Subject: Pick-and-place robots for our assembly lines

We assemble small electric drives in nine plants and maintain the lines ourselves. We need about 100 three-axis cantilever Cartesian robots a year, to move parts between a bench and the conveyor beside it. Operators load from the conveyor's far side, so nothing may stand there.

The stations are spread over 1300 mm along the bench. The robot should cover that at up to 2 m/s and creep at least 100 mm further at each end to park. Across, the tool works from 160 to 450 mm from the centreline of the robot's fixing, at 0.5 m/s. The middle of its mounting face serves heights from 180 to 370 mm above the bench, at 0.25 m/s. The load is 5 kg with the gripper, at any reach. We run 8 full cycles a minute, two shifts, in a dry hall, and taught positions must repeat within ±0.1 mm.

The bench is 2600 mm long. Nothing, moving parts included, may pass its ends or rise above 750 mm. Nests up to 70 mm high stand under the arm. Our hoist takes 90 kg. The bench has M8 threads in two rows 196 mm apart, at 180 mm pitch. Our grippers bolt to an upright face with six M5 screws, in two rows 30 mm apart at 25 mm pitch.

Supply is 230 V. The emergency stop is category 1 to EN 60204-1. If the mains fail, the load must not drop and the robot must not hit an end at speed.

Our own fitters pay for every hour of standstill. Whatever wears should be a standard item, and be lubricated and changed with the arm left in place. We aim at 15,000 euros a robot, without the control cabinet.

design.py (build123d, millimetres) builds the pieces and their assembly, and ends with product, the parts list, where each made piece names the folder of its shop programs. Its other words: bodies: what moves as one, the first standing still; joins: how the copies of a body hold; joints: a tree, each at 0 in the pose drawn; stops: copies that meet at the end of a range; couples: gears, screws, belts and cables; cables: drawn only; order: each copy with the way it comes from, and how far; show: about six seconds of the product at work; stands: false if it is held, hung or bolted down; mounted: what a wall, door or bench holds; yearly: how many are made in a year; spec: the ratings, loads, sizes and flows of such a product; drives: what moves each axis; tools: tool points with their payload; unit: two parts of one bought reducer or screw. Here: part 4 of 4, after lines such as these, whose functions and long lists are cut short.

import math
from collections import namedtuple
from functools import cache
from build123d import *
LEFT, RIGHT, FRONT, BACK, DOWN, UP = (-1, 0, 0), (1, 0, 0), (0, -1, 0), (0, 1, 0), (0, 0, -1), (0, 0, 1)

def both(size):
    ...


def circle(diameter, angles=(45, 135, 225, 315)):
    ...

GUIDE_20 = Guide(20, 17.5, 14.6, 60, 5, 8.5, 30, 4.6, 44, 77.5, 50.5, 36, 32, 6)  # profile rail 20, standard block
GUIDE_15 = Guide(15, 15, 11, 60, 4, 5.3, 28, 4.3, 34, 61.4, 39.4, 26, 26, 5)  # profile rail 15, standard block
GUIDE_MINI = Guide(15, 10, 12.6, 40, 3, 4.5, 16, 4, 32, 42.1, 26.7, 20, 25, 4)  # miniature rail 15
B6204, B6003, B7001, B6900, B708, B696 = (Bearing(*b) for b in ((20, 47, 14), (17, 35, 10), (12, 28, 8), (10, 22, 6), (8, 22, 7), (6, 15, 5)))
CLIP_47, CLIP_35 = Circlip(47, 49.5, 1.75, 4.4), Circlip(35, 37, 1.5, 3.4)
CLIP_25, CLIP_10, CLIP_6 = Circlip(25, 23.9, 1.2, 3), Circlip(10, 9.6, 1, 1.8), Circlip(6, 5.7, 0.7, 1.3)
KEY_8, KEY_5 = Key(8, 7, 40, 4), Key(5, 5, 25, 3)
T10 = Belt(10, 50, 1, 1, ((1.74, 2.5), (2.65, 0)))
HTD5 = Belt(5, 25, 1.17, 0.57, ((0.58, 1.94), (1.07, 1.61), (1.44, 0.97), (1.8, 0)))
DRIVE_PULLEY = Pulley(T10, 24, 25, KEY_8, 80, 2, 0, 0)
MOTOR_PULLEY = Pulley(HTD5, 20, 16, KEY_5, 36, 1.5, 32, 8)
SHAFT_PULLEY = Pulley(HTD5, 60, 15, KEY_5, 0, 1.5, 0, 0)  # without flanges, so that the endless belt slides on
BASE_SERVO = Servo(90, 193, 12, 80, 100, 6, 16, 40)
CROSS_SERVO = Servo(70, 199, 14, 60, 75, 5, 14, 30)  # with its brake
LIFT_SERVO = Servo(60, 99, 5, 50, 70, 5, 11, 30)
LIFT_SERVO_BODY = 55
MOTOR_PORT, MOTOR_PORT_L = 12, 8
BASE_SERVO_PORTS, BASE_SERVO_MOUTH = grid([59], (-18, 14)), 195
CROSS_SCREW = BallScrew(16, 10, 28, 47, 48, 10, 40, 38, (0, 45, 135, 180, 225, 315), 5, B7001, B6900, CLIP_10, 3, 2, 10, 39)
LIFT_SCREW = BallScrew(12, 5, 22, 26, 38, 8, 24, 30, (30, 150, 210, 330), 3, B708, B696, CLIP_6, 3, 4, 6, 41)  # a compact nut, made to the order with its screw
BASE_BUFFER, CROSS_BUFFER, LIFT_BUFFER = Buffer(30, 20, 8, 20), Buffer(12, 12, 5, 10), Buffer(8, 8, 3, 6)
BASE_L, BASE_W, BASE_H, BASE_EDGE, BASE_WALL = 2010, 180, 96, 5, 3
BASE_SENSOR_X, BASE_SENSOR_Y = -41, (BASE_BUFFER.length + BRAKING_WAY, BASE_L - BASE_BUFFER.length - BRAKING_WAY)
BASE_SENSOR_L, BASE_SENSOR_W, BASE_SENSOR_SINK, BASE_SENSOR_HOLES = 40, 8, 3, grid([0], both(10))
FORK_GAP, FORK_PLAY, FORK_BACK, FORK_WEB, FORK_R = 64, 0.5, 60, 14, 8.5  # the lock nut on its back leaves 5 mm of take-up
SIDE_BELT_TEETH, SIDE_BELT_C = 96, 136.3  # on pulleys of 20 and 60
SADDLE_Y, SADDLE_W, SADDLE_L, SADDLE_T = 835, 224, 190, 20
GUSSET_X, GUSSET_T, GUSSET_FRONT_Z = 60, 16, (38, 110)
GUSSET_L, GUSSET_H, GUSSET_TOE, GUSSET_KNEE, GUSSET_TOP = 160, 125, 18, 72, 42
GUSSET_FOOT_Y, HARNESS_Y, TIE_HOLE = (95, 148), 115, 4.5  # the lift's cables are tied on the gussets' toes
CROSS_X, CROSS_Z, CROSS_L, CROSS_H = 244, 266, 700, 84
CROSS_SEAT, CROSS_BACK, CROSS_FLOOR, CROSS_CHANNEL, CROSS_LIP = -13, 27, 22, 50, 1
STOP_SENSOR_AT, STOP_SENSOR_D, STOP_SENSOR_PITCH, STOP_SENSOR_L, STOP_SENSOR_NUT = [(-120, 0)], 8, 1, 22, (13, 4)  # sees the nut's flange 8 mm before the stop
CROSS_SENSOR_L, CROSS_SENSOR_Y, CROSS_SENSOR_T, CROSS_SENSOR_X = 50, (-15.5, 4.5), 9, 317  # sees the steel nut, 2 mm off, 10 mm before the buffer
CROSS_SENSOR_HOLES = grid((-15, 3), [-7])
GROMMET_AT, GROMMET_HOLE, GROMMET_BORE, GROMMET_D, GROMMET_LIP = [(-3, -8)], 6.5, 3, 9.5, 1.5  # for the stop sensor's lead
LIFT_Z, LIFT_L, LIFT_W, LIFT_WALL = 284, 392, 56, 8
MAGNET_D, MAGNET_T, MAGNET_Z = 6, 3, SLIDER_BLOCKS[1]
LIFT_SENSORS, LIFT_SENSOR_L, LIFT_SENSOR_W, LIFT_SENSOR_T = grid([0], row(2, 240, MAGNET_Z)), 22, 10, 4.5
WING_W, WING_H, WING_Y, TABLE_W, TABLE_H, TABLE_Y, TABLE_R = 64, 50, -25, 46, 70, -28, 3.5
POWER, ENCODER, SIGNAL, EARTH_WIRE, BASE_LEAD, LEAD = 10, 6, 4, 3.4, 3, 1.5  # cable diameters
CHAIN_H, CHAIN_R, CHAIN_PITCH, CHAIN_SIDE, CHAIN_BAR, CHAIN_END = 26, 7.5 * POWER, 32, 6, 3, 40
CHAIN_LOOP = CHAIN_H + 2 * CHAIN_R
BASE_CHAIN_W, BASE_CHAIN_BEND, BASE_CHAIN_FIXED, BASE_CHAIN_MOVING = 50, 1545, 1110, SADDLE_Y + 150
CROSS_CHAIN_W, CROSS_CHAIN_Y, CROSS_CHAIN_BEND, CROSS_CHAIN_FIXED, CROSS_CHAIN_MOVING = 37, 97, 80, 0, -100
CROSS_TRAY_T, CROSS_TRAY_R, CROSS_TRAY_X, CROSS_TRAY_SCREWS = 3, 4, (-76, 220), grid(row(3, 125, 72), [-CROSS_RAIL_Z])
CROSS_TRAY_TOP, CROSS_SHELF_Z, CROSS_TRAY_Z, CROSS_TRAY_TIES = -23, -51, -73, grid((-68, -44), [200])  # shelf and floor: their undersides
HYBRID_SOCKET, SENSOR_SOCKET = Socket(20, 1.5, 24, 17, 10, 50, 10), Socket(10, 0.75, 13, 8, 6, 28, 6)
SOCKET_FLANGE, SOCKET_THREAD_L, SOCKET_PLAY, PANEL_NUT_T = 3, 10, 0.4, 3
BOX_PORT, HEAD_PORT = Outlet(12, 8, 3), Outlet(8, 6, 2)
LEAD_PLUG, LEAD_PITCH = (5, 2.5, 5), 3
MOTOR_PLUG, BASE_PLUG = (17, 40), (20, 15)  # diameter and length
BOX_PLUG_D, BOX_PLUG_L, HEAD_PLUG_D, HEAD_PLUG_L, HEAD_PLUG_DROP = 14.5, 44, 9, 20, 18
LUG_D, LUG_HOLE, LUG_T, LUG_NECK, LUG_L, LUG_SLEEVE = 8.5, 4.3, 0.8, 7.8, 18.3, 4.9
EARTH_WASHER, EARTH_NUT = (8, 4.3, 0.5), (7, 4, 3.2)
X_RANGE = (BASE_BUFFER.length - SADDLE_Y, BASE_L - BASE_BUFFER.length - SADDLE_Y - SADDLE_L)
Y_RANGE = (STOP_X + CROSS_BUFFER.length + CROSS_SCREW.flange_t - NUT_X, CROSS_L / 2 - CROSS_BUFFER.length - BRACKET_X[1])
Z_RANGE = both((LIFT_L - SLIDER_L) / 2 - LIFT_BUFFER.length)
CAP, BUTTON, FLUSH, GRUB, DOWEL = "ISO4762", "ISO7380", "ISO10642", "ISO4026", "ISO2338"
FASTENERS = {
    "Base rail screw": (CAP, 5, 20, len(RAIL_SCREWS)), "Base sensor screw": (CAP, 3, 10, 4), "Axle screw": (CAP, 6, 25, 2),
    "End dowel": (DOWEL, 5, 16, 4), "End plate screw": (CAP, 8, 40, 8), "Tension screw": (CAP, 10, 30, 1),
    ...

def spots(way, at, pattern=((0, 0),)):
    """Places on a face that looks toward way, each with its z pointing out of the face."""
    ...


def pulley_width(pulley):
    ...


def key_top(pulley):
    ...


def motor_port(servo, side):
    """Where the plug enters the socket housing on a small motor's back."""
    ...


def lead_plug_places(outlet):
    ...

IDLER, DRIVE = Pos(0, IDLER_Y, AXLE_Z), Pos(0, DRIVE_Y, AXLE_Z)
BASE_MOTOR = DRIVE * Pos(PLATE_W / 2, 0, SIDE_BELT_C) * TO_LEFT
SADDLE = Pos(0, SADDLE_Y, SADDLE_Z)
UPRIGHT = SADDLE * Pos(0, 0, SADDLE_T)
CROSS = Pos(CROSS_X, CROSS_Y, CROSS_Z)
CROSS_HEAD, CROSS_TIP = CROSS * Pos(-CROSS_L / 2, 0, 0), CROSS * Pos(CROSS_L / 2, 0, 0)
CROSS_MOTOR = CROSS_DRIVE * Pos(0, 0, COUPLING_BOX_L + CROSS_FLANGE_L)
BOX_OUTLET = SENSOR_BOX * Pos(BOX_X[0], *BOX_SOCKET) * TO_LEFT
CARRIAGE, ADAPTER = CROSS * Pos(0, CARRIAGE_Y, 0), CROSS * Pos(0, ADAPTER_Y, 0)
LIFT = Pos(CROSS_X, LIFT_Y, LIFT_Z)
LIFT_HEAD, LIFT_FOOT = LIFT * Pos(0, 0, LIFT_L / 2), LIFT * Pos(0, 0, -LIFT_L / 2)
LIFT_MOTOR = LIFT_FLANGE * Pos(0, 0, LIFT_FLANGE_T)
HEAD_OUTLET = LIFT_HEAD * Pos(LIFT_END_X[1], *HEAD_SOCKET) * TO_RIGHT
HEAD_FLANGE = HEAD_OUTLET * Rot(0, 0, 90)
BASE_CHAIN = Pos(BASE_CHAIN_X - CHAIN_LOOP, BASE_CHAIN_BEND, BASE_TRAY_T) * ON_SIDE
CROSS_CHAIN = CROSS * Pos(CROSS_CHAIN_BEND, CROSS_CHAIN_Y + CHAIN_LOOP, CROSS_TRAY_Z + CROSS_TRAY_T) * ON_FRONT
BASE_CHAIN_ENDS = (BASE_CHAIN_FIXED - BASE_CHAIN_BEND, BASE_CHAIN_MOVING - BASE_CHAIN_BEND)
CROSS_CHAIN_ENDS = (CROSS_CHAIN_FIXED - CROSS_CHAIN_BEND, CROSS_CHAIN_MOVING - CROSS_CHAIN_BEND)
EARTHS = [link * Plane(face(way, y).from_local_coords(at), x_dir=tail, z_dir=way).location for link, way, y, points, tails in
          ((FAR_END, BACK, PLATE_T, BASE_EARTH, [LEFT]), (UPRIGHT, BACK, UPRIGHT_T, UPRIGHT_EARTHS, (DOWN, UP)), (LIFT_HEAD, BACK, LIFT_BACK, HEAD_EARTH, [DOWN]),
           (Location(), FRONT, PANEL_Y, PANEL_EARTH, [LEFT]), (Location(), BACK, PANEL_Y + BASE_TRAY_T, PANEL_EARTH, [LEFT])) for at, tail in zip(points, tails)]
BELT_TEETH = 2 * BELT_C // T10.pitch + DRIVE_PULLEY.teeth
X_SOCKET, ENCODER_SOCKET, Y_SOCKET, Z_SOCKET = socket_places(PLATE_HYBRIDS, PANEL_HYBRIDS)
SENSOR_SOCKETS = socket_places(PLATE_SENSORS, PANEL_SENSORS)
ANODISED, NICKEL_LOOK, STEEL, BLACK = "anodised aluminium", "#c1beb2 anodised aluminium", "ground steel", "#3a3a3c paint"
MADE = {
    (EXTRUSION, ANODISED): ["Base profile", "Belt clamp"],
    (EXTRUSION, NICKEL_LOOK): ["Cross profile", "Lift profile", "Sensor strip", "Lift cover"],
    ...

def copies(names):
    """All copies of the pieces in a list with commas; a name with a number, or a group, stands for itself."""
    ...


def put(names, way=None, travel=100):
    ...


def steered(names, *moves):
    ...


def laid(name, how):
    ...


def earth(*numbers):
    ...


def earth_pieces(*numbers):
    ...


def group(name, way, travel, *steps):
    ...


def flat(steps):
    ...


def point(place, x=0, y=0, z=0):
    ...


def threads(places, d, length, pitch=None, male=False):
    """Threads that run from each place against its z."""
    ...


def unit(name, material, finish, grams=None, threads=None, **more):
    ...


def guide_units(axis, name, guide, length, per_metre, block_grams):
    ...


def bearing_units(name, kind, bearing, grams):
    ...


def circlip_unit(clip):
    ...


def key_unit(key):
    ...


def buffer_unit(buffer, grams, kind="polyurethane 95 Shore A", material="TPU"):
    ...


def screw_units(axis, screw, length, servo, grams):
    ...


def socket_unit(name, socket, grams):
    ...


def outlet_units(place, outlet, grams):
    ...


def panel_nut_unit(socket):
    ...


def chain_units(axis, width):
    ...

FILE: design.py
BASE_SERVO_NAME = "AC servo motor 230 V 750 W, 2.4 N m, 3000 rpm, high-inertia rotor 5.4 kg cm2, absolute encoder, thermal protector, 24 V spring brake 4 N m, two angled sockets"
CROSS_SERVO_NAME = "AC servo motor 230 V 400 W, 1.3 N m, 3000 rpm, rotor up to 0.7 kg cm2, absolute encoder, thermal protector, 24 V spring brake 1.3 N m that closes within 50 ms, hybrid socket"
LIFT_SERVO_NAME = "AC servo motor 230 V 200 W, 0.64 N m, 3000 rpm, absolute encoder, thermal protector, 24 V spring brake, hybrid socket"
BOUGHT = {
    **{job: {"bought": f"{standard} {'' if standard == DOWEL else 'M'}{d}x{length}", "finish": "grey steel"} for job, (standard, d, length, _) in FASTENERS.items()},
    **guide_units("Base", "20", GUIDE_20, BASE_L - 2, 2210, 300),
    **guide_units("Cross", "15", GUIDE_15, CROSS_L - 2, 1450, 180),
    **guide_units("Lift", "miniature 15", GUIDE_MINI, LIFT_L - 2, 1060, 59),
    **bearing_units("Idler", "deep groove ball bearing 6003", B6003, 39),
    **bearing_units("Drive", "deep groove ball bearing 6204", B6204, 106),
    **bearing_units("Cross fixed", "angular contact ball bearing 7001", B7001, 21),
    **bearing_units("Cross floating", "deep groove ball bearing 6900", B6900, 9),
    **bearing_units("Lift fixed", "angular contact ball bearing 708", B708, 12),
    **bearing_units("Lift floating", "deep groove ball bearing 696", B696, 4),
    **screw_units("Cross", CROSS_SCREW, CROSS_L, CROSS_SERVO, (1060, 241)),
    **screw_units("Lift", LIFT_SCREW, LIFT_L, LIFT_SERVO, (330, 95)),
    "Base motor": unit(BASE_SERVO_NAME, "aluminium", BLACK, 4000, threads(spots(DOWN, 0, circle(BASE_SERVO.circle)), BASE_SERVO.screw, BASE_SERVO.flange)
                       + threads(spots(UP, BASE_SERVO_MOUTH, BASE_SERVO_PORTS), MOTOR_PORT, MOTOR_PORT_L + 1, 1)),
    "Base rotor": unit(BASE_SERVO_NAME, "steel C45", STEEL),
    "Cross motor": unit(CROSS_SERVO_NAME, "aluminium", BLACK, 1700, threads([motor_port(CROSS_SERVO, CROSS_SERVO.side)], MOTOR_PORT, MOTOR_PORT_L + 1, 1)),
    "Cross motor shield": unit(CROSS_SERVO_NAME, "aluminium", NICKEL_LOOK, 150),
    "Cross rotor": unit(CROSS_SERVO_NAME, "steel C45", STEEL),
    "Lift motor": unit(LIFT_SERVO_NAME, "aluminium", BLACK, 1100, threads([motor_port(LIFT_SERVO, LIFT_SERVO_BODY)], MOTOR_PORT, MOTOR_PORT_L + 1, 1)),
    "Lift rotor": unit(LIFT_SERVO_NAME, "steel C45", STEEL),
    "Toothed belt": unit(f"timing belt T10, 50 wide, open, {BELT_TEETH * T10.pitch} long, polyurethane with steel cords", "TPU", "#f0f0ee plastic", 960, flexible=True),
    "Side belt": unit(f"timing belt round-tooth 5 mm, 25 wide, endless, {SIDE_BELT_TEETH * HTD5.pitch} long, {SIDE_BELT_TEETH} teeth", "rubber", "black rubber", 40, flexible=True),
    "Drive pulley": unit("timing pulley T10, 24 teeth, 50 mm belt, bore 25, keyway", "aluminium 6061", "aluminium"),
    "Shaft pulley": unit("timing pulley HTD 5M, 60 teeth, 25 mm belt, no flanges, bore 15, keyway", "aluminium 6061", "aluminium"),
    "Motor pulley": unit("timing pulley HTD 5M, 20 teeth, 25 mm belt, bore 16, keyway", "steel C45", "blackened steel", None,
                         threads(spots(RIGHT, MOTOR_PULLEY.hub / 2, [(0, pulley_width(MOTOR_PULLEY) + MOTOR_PULLEY.hub_l / 2)]), 5, MOTOR_PULLEY.hub / 2 - key_top(MOTOR_PULLEY))),
    "Drive key": key_unit(KEY_8), "Motor key": key_unit(KEY_5), "Shaft key": key_unit(KEY_5),
    "Cap circlip": circlip_unit(CLIP_47), "Block circlip": circlip_unit(CLIP_47), "Idler circlip": circlip_unit(CLIP_35),
    "Pulley circlip": circlip_unit(CLIP_25), "Cross circlip": circlip_unit(CLIP_10), "Lift circlip": circlip_unit(CLIP_6),
    "Motor plate washer": {"bought": "ISO7089 M5"},
    "Tension nut": {"bought": "ISO4035 M10"},
    "Earth nut": {"bought": "ISO4032 M4"},
    "Base motor plug": unit("motor or encoder plug M23, keyed, 630 V 20 A", "PA6", "black plastic", 12, threads(spots(UP, 0), MOTOR_PORT, MOTOR_PORT_L, 1, True)),
    "Switch magnet": {"bought": f"MAGNET {MAGNET_D}x{MAGNET_T}"},
    "Base buffer": buffer_unit(BASE_BUFFER, 28, "rubber", "rubber"), "Cross buffer": buffer_unit(CROSS_BUFFER, 4), "Lift buffer": buffer_unit(LIFT_BUFFER, 1),
    "Base limit sensor": unit("inductive proximity sensor 8 x 8 x 40, 24 V, PNP normally closed, 3 mm", "zinc", "black plastic", 12),
    "Cross limit sensor": unit("inductive proximity sensor 20 x 9 x 50, side sensing, 24 V, PNP normally closed, 4 mm", "zinc", "nickel", 28, threads(spots(DOWN, 0, CROSS_SENSOR_HOLES), 3, CROSS_SENSOR_T)),
    "Stop sensor": unit("inductive proximity sensor M8 x 22, 24 V, PNP normally closed, 4 mm", "brass", "nickel", 8,
                        threads(spots(UP, STOP_SENSOR_L), STOP_SENSOR_D, STOP_SENSOR_L, STOP_SENSOR_PITCH, True)),
    "Stop sensor nut": unit("hex lock nut M8x1, 13 across flats", "brass", "nickel", None, threads(spots(UP, STOP_SENSOR_NUT[1]), STOP_SENSOR_D, STOP_SENSOR_NUT[1], STOP_SENSOR_PITCH)),

    "Box grommet": unit(f"soft cable grommet, slit, bore {GROMMET_BORE}, for a hole of {GROMMET_HOLE} in a wall of 1.5", "rubber", "black rubber"),
    "Earth washer": unit("serrated lock washer DIN 6798 A M4", "spring steel", "zinc steel"),
    "Earth lug": unit("insulated earthing lug for an M4 screw, crimped on 2.5 mm2", "copper", "blue plastic"),
    "Lift limit sensor": unit("magnetic proximity sensor 22 x 10 x 4.5, 24 V, PNP normally closed", "PA6", "black plastic", 3),
    "Motor socket": socket_unit("hybrid socket M17, keyed, 630 V 14 A with encoder and brake pins", HYBRID_SOCKET, 60),
    "Encoder socket": socket_unit("signal socket M17, 8 pins, keyed, 60 V 3 A", HYBRID_SOCKET, 55),
    "Sensor socket": socket_unit("socket M8, 5 pins, keyed, 30 V 3 A", SENSOR_SOCKET, 12),
    "Motor socket nut": panel_nut_unit(HYBRID_SOCKET), "Sensor socket nut": panel_nut_unit(SENSOR_SOCKET),
    **outlet_units("Box", BOX_PORT, 14),
    **outlet_units("Head", HEAD_PORT, 12),
    "Box plug": unit("angled plug M12, 5 pins, keyed, 30 V 4 A", "PA6", "black plastic", 14, threads(spots(DOWN, 0), BOX_PORT.nose, BOX_PORT.nose_l, 1)),
    "Head plug": unit("angled plug M8, 4 pins, keyed, screened, 30 V 3 A", "brass", "nickel", 12, threads(spots(DOWN, 0), HEAD_PORT.nose, HEAD_PORT.nose_l, 1)),
    **chain_units("Base", BASE_CHAIN_W),
    **chain_units("Cross", CROSS_CHAIN_W),
}
PIECES = {name: {"folder": name.lower().replace(" ", "_"), "material": material, "finish": finish} for (material, finish), names in MADE.items() for name in names} | BOUGHT
PIECES["Idler fork"]["threads"] = threads(spots(FRONT, -FORK_BACK), 10, FORK_WEB)
PIECES["Lift motor screw"]["finish"] = "blackened steel"

BODIES = {
    "base": "Base profile",
    "drive shaft": "Drive shaft, Drive key, Shaft key, Drive pulley, Pulley circlip, Drive inner ring, Shaft pulley, End disc, Shaft end screw",
    "base rotor": "Base rotor, Motor key, Motor pulley, Pulley set screw",
    "idler": "Idler roller, Idler outer ring, Idler circlip",
    "saddle": "Saddle, Base block, Saddle screw, Belt anchor, Anchor screw, Anchor dowel, Belt clamp, Belt clamp screw, Switch flag, Flag screw, Upright, Upright screw, "
              "Upright dowel, Gusset, Gusset screw, Gusset foot screw, Clamp bar, Clamp bar screw, Beam screw, Beam dowel, Base carrier, Base carrier screw, Base link screw, Base moving link, Cross fixed link, "
              "Cross profile, Cross rail, Cross rail screw, Cross limit sensor, Cross sensor screw, Cross end plate, Cross end screw, Cross buffer, Coupling housing, "
              "Cross stop, Stop screw, Stop dowel, Stop sensor, Stop sensor nut, Cross end dowel, Cross shim, Box grommet, Box lead plug, Box socket screw, "
              "Cross motor flange, Cross tie screw, Cross fixed outer ring, Cross floating outer ring, Bearing cover, Bearing cover screw, Cross motor, Cross motor shield, "
              "Cross motor screw, Cross motor plug, Sensor box, Sensor box screw, Box socket, Box plug, Cross tray, Cross tray screw, Cross energy chain, Cross chain screw"
              + earth_pieces(2, 3),
    "cross screw": "Cross ball screw, Cross fixed inner ring, Cross floating inner ring, Cross circlip, Cross spacer, Cross lock nut, Cross screw hub, Cross motor hub, "
                   "Cross hub screw, Cross spider, Cross rotor",
    "carriage": "Cross carriage, Cross block, Cross ball nut, Cross nut screw, Nut bracket, Carriage screw, Bracket screw, Lift adapter, Adapter screw, Adapter dowel, "
                "Lift dowel, Lift mount screw, Cross carrier, Cross carrier screw, Cross link screw, Cross moving link, Lift profile, Lift rail, Lift rail screw, Lift cover, Lift foot, "
                "Lift foot screw, Lift head, Lift head screw, Lift buffer, Lift neck, Lift motor flange, Lift tie screw, Lift fixed outer ring, Lift floating outer ring, "
                "Lift motor, Lift motor screw, Lift motor plug, Lift limit sensor, Lift sensor screw, Sensor strip, Strip screw, Head socket, Head plug, Lift shim, "
                "Bracket dowel, Cross grease nipple, Lift end dowel, Head lead plug, Head socket screw" + earth_pieces(4),
    "lift screw": "Lift ball screw, Lift fixed inner ring, Lift floating inner ring, Lift circlip, Lift spacer, Lift lock nut, Lift screw hub, Lift motor hub, "
                  "Lift hub screw, Lift spider, Lift rotor",
    "table": "Tool table, Lift block, Lift slider, Slider screw, Lift ball nut, Lift nut screw, Lift grease nipple, Switch magnet, Table screw, Table dowel",
}

BASE_ORDER = [
    put("Base profile"), put("Base rail", UP), put("Base rail screw", UP), put("Base block-1, Base block-3", FRONT, 1000), put("Base block-2, Base block-4", BACK, 1150),
    put("Base limit sensor", UP), put("Base sensor screw", UP), put("End dowel-1, End dowel-2", FRONT), put("End dowel-3, End dowel-4", BACK),
    group("idler", FRONT, 150, put("Idler roller"), put("Idler inner ring-2, Idler outer ring-2", RIGHT), put("Idler axle", RIGHT),
          put("Idler inner ring-1, Idler outer ring-1", RIGHT), put("Idler circlip", RIGHT), put("Idler fork", FRONT), put("Axle screw", BACK)),
    group("idler plate", FRONT, 100, put("Idler plate"), put("Base buffer-1, Base buffer-2", BACK)),
    put("End plate screw-1, End plate screw-2, End plate screw-3, End plate screw-4", FRONT), put("Tension nut", UP), put("Tension screw", FRONT),
    group("drive plate", BACK, 100, put("Drive plate"), put("Base buffer-3, Base buffer-4", FRONT), put("Block dowel", BACK)),
    put("End plate screw-5, End plate screw-6, End plate screw-7, End plate screw-8", BACK),
    group("drive block", BACK, 100, put("Drive block"), put("Drive pulley", BACK, 120),
          group("drive shaft", RIGHT, 160, put("Drive shaft"), put("Drive key", UP), put("Drive inner ring-2, Drive outer ring-2", RIGHT)),
          put("Pulley circlip", LEFT), put("Drive inner ring-1, Drive outer ring-1", LEFT), put("Block circlip", LEFT), put("Centring ring", RIGHT), put("Shaft key", UP)),
    put("Block screw", BACK, 150),
    put("Belt housing", RIGHT), put("Housing screw", RIGHT), put("Shaft pulley", RIGHT), put("End disc", RIGHT), put("Shaft end screw", RIGHT),
    group("base motor", LEFT, 260, put("Base motor, Base rotor"), put("Motor plate", RIGHT), put("Base motor screw", RIGHT), put("Motor key", UP),
          put("Motor pulley", RIGHT), put("Pulley set screw", UP), put("Base motor plug", LEFT)),
    put("Motor plate washer", RIGHT), put("Motor plate screw", RIGHT),
    laid("Side belt", "wound"),  # endless: hooked over the motor's pulley and slid on to the plain one before the motor is drawn up
    put("Housing lid", RIGHT), put("Lid screw", RIGHT),
    group("base tray", UP, 200, put("Base tray"), put("Motor socket-2, Motor socket-3, Sensor socket-3, Sensor socket-4", BACK),
          put("Motor socket nut-3, Motor socket nut-4, Sensor socket nut-3, Sensor socket nut-4", FRONT),
          put("Earth washer-5", FRONT), put("Earth lug-5", FRONT), put("Earth bolt", FRONT), put("Earth washer-6", BACK), put("Earth lug-6", BACK), put("Earth nut", BACK)),
    put("Base tray screw", UP, 150), earth(1),
]
SADDLE_ORDER = [
    group("saddle", UP, 100, put("Saddle"), put("Upright dowel", UP), put("Upright", UP), put("Upright screw", DOWN), earth(2, 3),
          group("belt lock", DOWN, 100, put("Belt anchor"), put("Anchor dowel", UP), put("Belt clamp", DOWN), put("Switch flag", UP), put("Belt clamp screw, Flag screw", UP)),
          put("Anchor screw", UP)),
    put("Saddle screw", UP, 250),
    laid("Toothed belt", "threaded"),  # each clamp hangs 3 mm slack on its own screws, takes its end of the belt, and is drawn up through the saddle
    put("Tension cap", FRONT), put("Cap circlip", FRONT), put("Block cover", BACK), put("Block cover screw", BACK),
    group("sockets", BACK, 150, put("Socket plate"), put("Motor socket-1, Encoder socket, Sensor socket-1, Sensor socket-2", LEFT),
          put("Motor socket nut-1, Motor socket nut-2, Sensor socket nut-1, Sensor socket nut-2", RIGHT)),
    put("Socket plate screw", LEFT, 250),
    put("Gusset", UP, 250), put("Gusset screw", FRONT), put("Gusset foot screw", UP, 250), put("Beam dowel", FRONT),
    put("Base carrier", LEFT), put("Base carrier screw", LEFT), steered("Base energy chain, Base fixed link, Base moving link", (0, 0, 45), (-250, 0, 0)),
    put("Base chain screw", LEFT), put("Base link screw", LEFT, 250),
]
CROSS_ORDER = [
    group("cross axis", FRONT, 150, put("Cross profile"), put("Cross rail", FRONT), put("Cross rail screw", FRONT), put("Cross limit sensor", FRONT),
          put("Cross sensor screw-1, Cross sensor screw-2", UP), put("Cross sensor screw-3, Cross sensor screw-4", DOWN),
          group("stop", FRONT, 100, put("Cross stop"), put("Cross buffer-1", RIGHT), put("Stop dowel", BACK)),
          put("Stop screw", FRONT), put("Stop sensor", BACK), put("Stop sensor nut", BACK),
          group("cross screw", FRONT, 100, put("Cross ball screw, Cross ball nut"), put("Nut bracket", RIGHT, 450), put("Cross nut screw", LEFT, 420), put("Cross grease nipple", BACK),
                put("Cross floating inner ring, Cross floating outer ring", RIGHT), put("Cross circlip", RIGHT)),
          put("Cross block-1, Cross block-2", LEFT, 420), put("Cross block-3, Cross block-4", RIGHT, 420),
          put("Cross end dowel-1, Cross end dowel-2", LEFT), put("Cross end dowel-3, Cross end dowel-4", RIGHT),
          group("cross tip", RIGHT, 60, put("Cross end plate"), put("Cross buffer-2", LEFT)), put("Cross end screw", RIGHT),
          group("coupling housing", LEFT, 100, put("Coupling housing"), put("Cross fixed inner ring-1, Cross fixed outer ring-1", LEFT),
                put("Cross fixed inner ring-2, Cross fixed outer ring-2", LEFT), put("Cross shim", LEFT), put("Bearing cover", LEFT), put("Bearing cover screw", RIGHT)),
          put("Cross spacer", LEFT), put("Cross lock nut", LEFT), put("Cross screw hub", LEFT), put("Cross hub screw-1", BACK), put("Cross spider", LEFT),
          put("Cross motor flange", LEFT), put("Cross tie screw", LEFT),
          group("cross motor", LEFT, 100, put("Cross motor, Cross motor shield, Cross rotor"), put("Cross motor hub", RIGHT), put("Cross hub screw-2", UP), put("Cross motor plug", RIGHT, 150)),
          put("Cross motor screw", LEFT, 250), group("sensor box", DOWN, 100, put("Sensor box"), put("Box grommet", RIGHT)),
          put("Sensor box screw", DOWN), put("Box socket, Box lead plug", LEFT, 250), put("Box socket screw", LEFT, 250), put("Box plug", LEFT, 250),
          put("Bracket dowel", FRONT), put("Cross carriage", FRONT), put("Bracket screw", FRONT), put("Carriage screw", FRONT)),
    put("Beam screw", BACK, 250), put("Clamp bar", FRONT, 150), put("Clamp bar screw", BACK, 250),
    put("Adapter dowel", FRONT), put("Lift adapter", FRONT), put("Adapter screw", FRONT), put("Lift dowel", FRONT),
    put("Cross carrier", UP), put("Cross carrier screw", UP),
]
LIFT_ORDER = [
    group("lift axis", FRONT, 100, put("Lift profile"), put("Lift rail", FRONT), put("Lift rail screw", FRONT), put("Lift block-1", DOWN, 220), put("Lift block-2", UP, 240),
          group("lift screw", FRONT, 100, put("Lift ball screw, Lift ball nut"), put("Lift slider", DOWN, 300), put("Lift nut screw", UP, 220), put("Switch magnet", RIGHT), put("Lift grease nipple", LEFT),
                put("Lift floating inner ring, Lift floating outer ring", DOWN), put("Lift circlip", DOWN)),
          put("Slider screw", FRONT), put("Lift end dowel-1, Lift end dowel-2", DOWN), put("Lift end dowel-3, Lift end dowel-4", UP),
          group("lift head", UP, 100, put("Lift head"), put("Lift buffer-2", DOWN)), put("Lift head screw", UP),
          put("Lift fixed inner ring-1, Lift fixed outer ring-1", UP), put("Lift fixed inner ring-2, Lift fixed outer ring-2", UP), put("Lift shim", UP), put("Lift spacer", UP), put("Lift lock nut", UP),
          put("Lift neck", UP), put("Lift screw hub", UP), put("Lift hub screw-1", BACK), put("Lift spider", UP), put("Lift motor flange", UP), put("Lift tie screw", UP),
          group("lift motor", UP, 100, put("Lift motor, Lift rotor"), put("Lift motor hub", DOWN), put("Lift hub screw-2", RIGHT), steered("Lift motor plug", (0, 0, -15), (0, 60, 0))),
          put("Lift motor screw", UP, 150), put("Lift cover", DOWN, 420), group("lift foot", DOWN, 60, put("Lift foot"), put("Lift buffer-1", UP)), put("Lift foot screw", DOWN),
          put("Table dowel", FRONT), put("Tool table", FRONT), put("Table screw", FRONT), put("Lift limit sensor", RIGHT), put("Lift sensor screw", RIGHT),
          put("Sensor strip", RIGHT), put("Strip screw", RIGHT), put("Head socket, Head lead plug", RIGHT), put("Head socket screw", RIGHT), put("Head plug", RIGHT), earth(4)),
    put("Lift mount screw", BACK, 200),
    put("Cross tray", BACK), put("Cross tray screw", BACK, 300), put("Cross energy chain, Cross fixed link, Cross moving link", UP, 200),
    put("Cross chain screw", BACK), put("Cross link screw", BACK, 250),
]


def route(body, place, *points):
    """Points of a cable on one body: x, y, z and the way in which it runs there."""
    return [[body, point(place, *p[:3]), p[3]] for p in points]


def cable(d, finish, *ways):
    return {"d": d, "finish": finish, "through": [p for part in ways for p in part]}


def chain_way(chain, ends, bodies, lane, out=0):
    """Round a chain and up out of its moving link, lane above the tray and out beyond the chain's middle line."""
    r, middle, (fixed, moving) = CHAIN_R + out, CHAIN_LOOP / 2, (end - CHAIN_END / 2 for end in ends)
    stations = ([(fixed, lane, middle - r, RIGHT), (0, lane, middle - r, RIGHT), (r, lane, middle, UP), (0, lane, middle + r, LEFT)],
                [(moving, lane, middle + r, LEFT), (moving + lane - CABLE_RISE, CABLE_RISE, middle + r, BACK)])
    return [[body, point(chain, *p[:3]), point(Rot(*chain.orientation), *p[3])] for body, points in zip(bodies, stations) for p in points]


def base_chain_way(lane, out=0):
    return chain_way(BASE_CHAIN, BASE_CHAIN_ENDS, ("base", "saddle"), BASE_LANES[lane], out)


def lift_way(lane, side=0):
    """Over the gussets' toes, on to the cross tray and round its chain; side 1 lies behind the motor's cable, and -1 before it."""
    beside, z, x = side * (POWER + SIGNAL + 1) / 2, CROSS_TRAY_Z + CROSS_TRAY_T + CROSS_LANES[0], sum(x for x, _ in CROSS_TRAY_TIES) / 2
    toes = [(at, HARNESS_Y + beside, GUSSET_TOE + POWER / 2 + 0.5, RIGHT) for at in both(GUSSET_X + GUSSET_T)]
    return (route("saddle", UPRIGHT, *toes) + route("saddle", CROSS, (x - 36, CROSS_BACK + HARNESS_Y + beside, z, RIGHT), (x - beside, 178, z, BACK), (x - beside, 222, z + 8 * lane, BACK))
            + chain_way(CROSS_CHAIN, CROSS_CHAIN_ENDS, ("saddle", "carriage"), CROSS_LANES[lane], 3 * side))


def socket_tail(place, socket):
    return point(place, z=-socket.tail)


JACKET, GREY, EARTH_SHEATH = "black rubber", "#b8b8b8 plastic", "#8fb83a plastic"
BASE_LANES, CROSS_LANES, CABLE_RISE = (11.5, 22.5, 31), (11.5, 20), 55  # above them, both chains keep 8 x 20 free for a tool's hoses and lead
CROSS_PLUG_END, LIFT_PLUG_END = (point(motor * motor_port(servo, side), z=MOTOR_PLUG[1]) for motor, servo, side in
                                 ((CROSS_MOTOR, CROSS_SERVO, CROSS_SERVO.side), (LIFT_MOTOR, LIFT_SERVO, LIFT_SERVO_BODY)))
BASE_PLUG_ENDS = [point(BASE_MOTOR, x, y, BASE_SERVO_MOUTH + BASE_PLUG[1]) for x, y in BASE_SERVO_PORTS]
BOX_PLUG_END = point(BOX_OUTLET, y=BOX_PLUG_D, z=SOCKET_FLANGE + BOX_PLUG_L - BOX_PLUG_D / 2 - 1)
HEAD_PLUG_END = point(HEAD_OUTLET, x=-HEAD_PLUG_DROP, z=SOCKET_FLANGE + HEAD_PLUG_L - 1)
BOX_LEAD_ENDS, HEAD_LEAD_ENDS = ([point(place * p, z=-LEAD_PLUG[2]) for p in lead_plug_places(outlet)] for place, outlet in ((BOX_OUTLET, BOX_PORT), (HEAD_FLANGE, HEAD_PORT)))
SENSOR_TAILS = [socket_tail(p, SENSOR_SOCKET) for p in SENSOR_SOCKETS]
LUG_ENDS = [point(p, x=LUG_L, z=EARTH_WASHER[2] + LUG_SLEEVE / 2) for p in EARTHS]
# Cables are tied to the combs at both ends of each chain; the thin sensor leads are bedded in silicone in their slots and corners
CABLES = [
    # X: motor with brake, encoder, and the two sensors
    cable(POWER, JACKET, route("base", Location(), (*BASE_PLUG_ENDS[1], LEFT), (-155, 2110, 230, (0, 1, -0.8)), (-150, 2150, 120, DOWN), (-142, 2150, 59, DOWN),
                               (*socket_tail(X_SOCKET, HYBRID_SOCKET), RIGHT))),
    cable(ENCODER, JACKET, route("base", Location(), (*BASE_PLUG_ENDS[0], LEFT), (-141, 2067, 239, (0, 1, -0.8)), (-134, 2150, 140, DOWN), (-128, 2150, 83, DOWN),
                                 (*socket_tail(ENCODER_SOCKET, HYBRID_SOCKET), RIGHT))),
    cable(BASE_LEAD, JACKET, route("base", Location(), (BASE_SENSOR_X, BASE_SENSOR_Y[0] + BASE_SENSOR_L / 2, 92, BACK), (-47.2, 270, 89.8, BACK), (-47.2, 1975, 89.8, BACK), (-42, 2010, 89.8, BACK),
                                   (-42, 2023, 88.5, BACK), (-54, 2035, 88.3, LEFT), (-88, 2035, 88.3, LEFT), (-104, 2051, 87, BACK), (-104, 2158, 82, BACK), (-104, 2178, 62, DOWN),
                                   (-104, 2178, 43, DOWN), (*SENSOR_TAILS[0], RIGHT))),
    cable(BASE_LEAD, JACKET, route("base", Location(), (BASE_SENSOR_X, BASE_SENSOR_Y[1] + BASE_SENSOR_L / 2, 92, BACK), (-39, 2021, 92, BACK), (-54, 2036, 92, LEFT), (-86, 2036, 92, LEFT),
                                   (-97, 2047, 91, BACK), (-96, 2166, 85, BACK), (-96, 2178, 73, DOWN), (*SENSOR_TAILS[1], RIGHT))),
    # Y: motor with brake, sensor box, and the leads of its three sensors
    cable(POWER, JACKET, route("base", Location(), (*socket_tail(Y_SOCKET, HYBRID_SOCKET), BACK)), base_chain_way(0),
          route("saddle", Location(), (-131, 921.5, 130, UP), (-175, 872, 248, (-1, -0.6, 0.6)), (*CROSS_PLUG_END, LEFT))),
    cable(SIGNAL, JACKET, route("base", Location(), (*SENSOR_TAILS[2], BACK), (-205, 1052, 33, (-1, 0.3, 0))), base_chain_way(2, -5),
          route("saddle", Location(), (-141, 938, 110, UP), (-150, 885, 195, (-0.1, -1, 0.6)), (*BOX_PLUG_END, FRONT))),
    cable(LEAD, JACKET, route("saddle", CROSS_HEAD, (12, CROSS_SENSOR_Y[1], 21, BACK), (10, 14, 8, DOWN), (10, 13, -10, DOWN), (8, 5, -26, DOWN), (8, 4.5, -43, DOWN), (0, -7, -55, (-1, -0.3, -0.1))),
          route("saddle", Location(), (*BOX_LEAD_ENDS[1], LEFT))),
    cable(LEAD, JACKET, route("saddle", CROSS_HEAD, (CROSS_L - 12, CROSS_SENSOR_Y[1], -21, BACK), (CROSS_L - 32, 20.5, -23.5, LEFT), (40, 20.5, -23.5, LEFT), (16, 5, -19, (-1, -0.5, 0)),
                              (9.5, 2, -27, DOWN), (9.5, 2, -43, DOWN), (2, -10, -55, (-1, -0.3, -0.1))), route("saddle", Location(), (*BOX_LEAD_ENDS[0], LEFT))),
    cable(LEAD, JACKET, route("saddle", CROSS, (STOP_SENSOR_AT[0][0], CROSS_FLOOR + STOP_SENSOR_L, 0, BACK), (-121, 52, -10, DOWN), (-124, 24, -54, FRONT), (-145, -3, -43.5, LEFT),
                              (-305, -3, -43.5, LEFT), (-331, -3, -50, LEFT), (-337, -3, -50, LEFT), (-350, -3.5, -53, (-1, -0.1, -0.4))), route("saddle", Location(), (*BOX_LEAD_ENDS[2], LEFT))),
    # Z: motor with brake, the head's socket, and the leads of its two sensors
    cable(POWER, JACKET, route("base", Location(), (*socket_tail(Z_SOCKET, HYBRID_SOCKET), BACK), (-231, 1043, 26, (-1, 0.3, 0))), base_chain_way(1), route("saddle", Location(), (-131, 945, 122, (0, 0.25, 1))), lift_way(0),
          route("carriage", LIFT, (-153, 194, 36, (0.3, -0.25, 1)), (-110, 159, 73, (0.7, -0.7, 0)), (-34, 76, 72, (0.65, -0.75, 0)), (-8, 45, 115, UP)), route("carriage", Location(), (*LIFT_PLUG_END, UP))),
    cable(SIGNAL, GREY, route("base", Location(), (*SENSOR_TAILS[3], BACK), (-208, 1040, 38, (-1, 0.4, 0))), base_chain_way(2), route("saddle", Location(), (-131, 953.5, 122, (0, 0.25, 1))), lift_way(1, 1),
          route("carriage", LIFT, (-145, 198, 38, (0.3, -0.2, 1)), (-105, 166, 72, (0.7, -0.7, 0)), (-27, 81, 70, (0.65, -0.75, 0)), (2, 50, 110, UP), (16, 42, 160, (1, -0.2, 0.6)), (44, 24, 172, (0.7, -0.7, 0.2))),
          route("carriage", Location(), (*HEAD_PLUG_END, UP))),
    *[cable(LEAD, JACKET, route("carriage", LIFT, (30.5, y, z + LIFT_SENSOR_L / 2, UP), (30.5, lane, z + 45, UP), (29.5, lane, LIFT_L / 2 - 2, UP), (x, lane, LIFT_L / 2 + rise, UP)),
            route("carriage", Location(), (*end, RIGHT))) for (y, z), end, (x, lane, rise) in zip(LIFT_SENSORS, HEAD_LEAD_ENDS[::-1], ((26, 10, 7.5), (25, 8, 9)))],
    # Earth: from the tray's bolt to the upright, and on to the lift's head
    cable(EARTH_WIRE, EARTH_SHEATH, route("base", Location(), (*LUG_ENDS[5], LEFT), (-268, 955, 10, (0, 1, -0.4)), (-268, 985, 4, BACK), (-274, 1020, 4, BACK), (-286, 1062, 29, (0, 1, 0.5))), base_chain_way(2, 5),
          route("saddle", Location(), (-121, 936, 105, (0, -0.2, 1)), (-116, 905, 151, (0.4, -1, 0.1)), (-88, 864, 150, (1, -0.7, 0)), (*LUG_ENDS[1], UP))),
    cable(EARTH_WIRE, EARTH_SHEATH, route("saddle", Location(), (*LUG_ENDS[2], UP), (-82, 870, 228, (-0.5, 1, 0)), (-94, 924, 172, BACK)), lift_way(1, -1),
          route("carriage", LIFT, (-145, 203, 40, (0.3, -0.1, 1)), (-103, 170, 73, (0.7, -0.7, 0)), (-50, 92, 81, (0.45, -0.9, 0)), (-20, 52, 120, (0.1, -0.3, 1))), route("carriage", Location(), (*LUG_ENDS[3], UP))),
]

PRESSED = {"Drive inner ring": "Drive shaft", "Idler outer ring": "Idler roller", "Anchor dowel": "Belt anchor", "Stop dowel": "Cross stop", "Bracket dowel": "Nut bracket",
           "Adapter dowel": "Cross carriage", "Table dowel": "Lift slider"}
X_PER_TURN = DRIVE_PULLEY.teeth * T10.pitch
TOOL_POINT = point(LIFT, y=TABLE_Y)
PAYLOAD = 5

product = {
    "name": "Cantilever Cartesian robot, three axes",
    "yearly": 100,
    "pieces": PIECES,
    "bodies": {body: copies(names) for body, names in BODIES.items()},
    "joins": [[f"{axis} {end} hub-1", f"{axis} {shaft}-1", "clamp"] for axis in ("Cross", "Lift") for end, shaft in (("screw", "ball screw"), ("motor", "rotor"))]
    + [[copy, f"{seat}-1", "press"] for names, seat in PRESSED.items() for copy in copies(names)]
    + [["Switch magnet-1", "Lift slider-1", "glue"]],
    "joints": [
        {"name": "X", "type": "slide", "on": "base", "moves": "saddle", "at": point(SADDLE, y=SADDLE_L / 2), "axis": BACK, "range": X_RANGE},
        {"name": "Y", "type": "slide", "on": "saddle", "moves": "carriage", "at": point(CARRIAGE), "axis": RIGHT, "range": Y_RANGE},
        {"name": "Z", "type": "slide", "on": "carriage", "moves": "table", "at": point(LIFT), "axis": UP, "range": Z_RANGE},
        {"name": "drive shaft", "type": "hinge", "on": "base", "moves": "drive shaft", "at": point(DRIVE), "axis": LEFT},
        {"name": "base rotor", "type": "hinge", "on": "base", "moves": "base rotor", "at": point(BASE_MOTOR), "axis": LEFT},
        {"name": "idler", "type": "hinge", "on": "base", "moves": "idler", "at": point(IDLER), "axis": LEFT},
        {"name": "cross screw", "type": "hinge", "on": "saddle", "moves": "cross screw", "at": point(CROSS_HEAD), "axis": LEFT},
        {"name": "lift screw", "type": "hinge", "on": "carriage", "moves": "lift screw", "at": point(LIFT_HEAD), "axis": DOWN},
    ],
    "stops": [
        {"joint": "X", "at": X_RANGE[0], "between": ["Saddle-1", "Base buffer-1"]}, {"joint": "X", "at": X_RANGE[1], "between": ["Saddle-1", "Base buffer-3"]},
        {"joint": "Y", "at": Y_RANGE[0], "between": ["Cross ball nut-1", "Cross buffer-1"]}, {"joint": "Y", "at": Y_RANGE[1], "between": ["Nut bracket-1", "Cross buffer-2"]},
        {"joint": "Z", "at": Z_RANGE[0], "between": ["Lift slider-1", "Lift buffer-1"]}, {"joint": "Z", "at": Z_RANGE[1], "between": ["Lift ball nut-1", "Lift buffer-2"]},
    ],
    "couples": [
        {"follows": "drive shaft", "drive": "X", "ratio": 360 / X_PER_TURN, "between": ["Drive pulley-1", "Belt clamp-2"], "belt": "Toothed belt-1"},
        {"follows": "idler", "drive": "X", "ratio": 360 / X_PER_TURN, "between": ["Idler roller-1", "Belt clamp-1"], "belt": "Toothed belt-1"},
        {"follows": "base rotor", "drive": "drive shaft", "ratio": SHAFT_PULLEY.teeth / MOTOR_PULLEY.teeth, "between": ["Motor pulley-1", "Shaft pulley-1"], "belt": "Side belt-1"},
        {"follows": "cross screw", "drive": "Y", "ratio": 360 / CROSS_SCREW.lead, "between": ["Cross ball screw-1", "Cross ball nut-1"], "unit": True},
        {"follows": "lift screw", "drive": "Z", "ratio": 360 / LIFT_SCREW.lead, "between": ["Lift ball screw-1", "Lift ball nut-1"], "unit": True},
    ],
    "drives": [
        {"joint": "X", "by": ["Base motor-1", "Base rotor-1"], "rated": 180, "peak": 540, "speed": 2000, "brake": True},  # 2.4 and 7.2 N m, 3 : 1, 240 mm a turn
        {"joint": "Y", "by": ["Cross motor-1", "Cross rotor-1"], "rated": 730, "peak": 2100, "speed": 500, "brake": True},  # 1.3 and 3.8 N m, lead 10
        {"joint": "Z", "by": ["Lift motor-1", "Lift rotor-1"], "rated": 720, "peak": 2100, "speed": 250, "brake": True},  # 0.64 and 1.9 N m, lead 5
    ],
    "tools": [{"on": "Tool table-1", "at": TOOL_POINT, "payload_kg": PAYLOAD}],
    # Supply, all from the control cabinet (three servo drives, motion controller, mains filter, braking resistor, safety relay), which is not drawn:
    #   230 V AC mains, 16 A breaker and residual-current breaker type B -> drives -> 325 V DC link -> motor phases and earth:
    #     X 4 A (12 A peak) on 1 mm2; Y 2.6 A (7.8 A peak) and Z 1.5 A (4.5 A peak) on 0.5 mm2, in screened hybrid cables made for energy chains
    #   24 V DC, fused 2 A, brake supply -> brake outputs of the X, Y and Z drives -> brake pairs of their motor cables, 0.5, 0.4 and 0.3 A; all brakes shut without current
    #   24 V DC, fused 1 A, control supply -> seven limit sensors, 10 mA each, normally closed -> the limit inputs of their own drive
    #   5 V DC 0.15 A from each drive -> its encoder: X by a cable of its own, Y and Z on the data pair of the hybrid cable
    #   The base's connector for X is the socket plate: motor socket 1, the encoder socket, sensor sockets 1 and 2.
    #   That for Y and Z is the tray's end, before the chain: motor sockets 2 (Y) and 3 (Z), sensor sockets 3 (Y, by the sensor box) and 4 (Z, by the lift's head).
    #   Y's inner limit is the sensor at the cross stop. The one beside the coupling housing is the bare axis's own, and acts only when the stop is taken out.
    #   Earth, 2.5 mm2: cabinet -> drive plate (lug 1) and the tray's bolt (5); 6 -> base chain -> upright (2); 3 -> cross chain -> lift head (4). Motors are earthed by their cables.
    #   Before X's sensors the controller slows it to 0.2 m/s, which the buffers take within 3 mm. Should it fail to, the open sensor makes the drive do so:
    #   from 2 m/s that takes 150 of the 160 mm to the buffers.
    #   The robot works inside a guard, whose door stays locked until all axes stand. The cabinet's two-channel stop button and the guard switch drop the safety relay
    #   (stop category 1): the drives brake at peak torque, X within 0.15 s; after 0.3 s the relay's delayed contacts remove the torque and shut all brakes.
    #   If the mains fail, X's own brake stops it within 270 mm; with ramps of 10 m/s2 it is never nearer than 358 mm to the buffers at full speed.
    #   Y's brake stops it within 33 mm; with ramps of 5 m/s2 and targets from 160 to 450 mm it is never nearer than 54 mm to a buffer at full speed.
    "cables": CABLES,
    "order": flat(BASE_ORDER + SADDLE_ORDER + CROSS_ORDER + LIFT_ORDER),
    "show": [
        {"move": {"X": -500, "Y": 200, "Z": 110}, "seconds": 1.2}, {"move": {"Z": -110}, "seconds": 0.9}, {"move": {"Z": 110}, "seconds": 0.9},
        {"move": {"X": 650, "Y": -80}, "seconds": 1.2}, {"move": {"Z": -110}, "seconds": 0.9}, {"move": {"X": 0, "Y": 0, "Z": 0}, "seconds": 1},
    ],
    "stands": False,
    "mounted": ["Base profile-1"],
    "spec": {
        "grams": 65300,
        "volts": 230,
    },
}
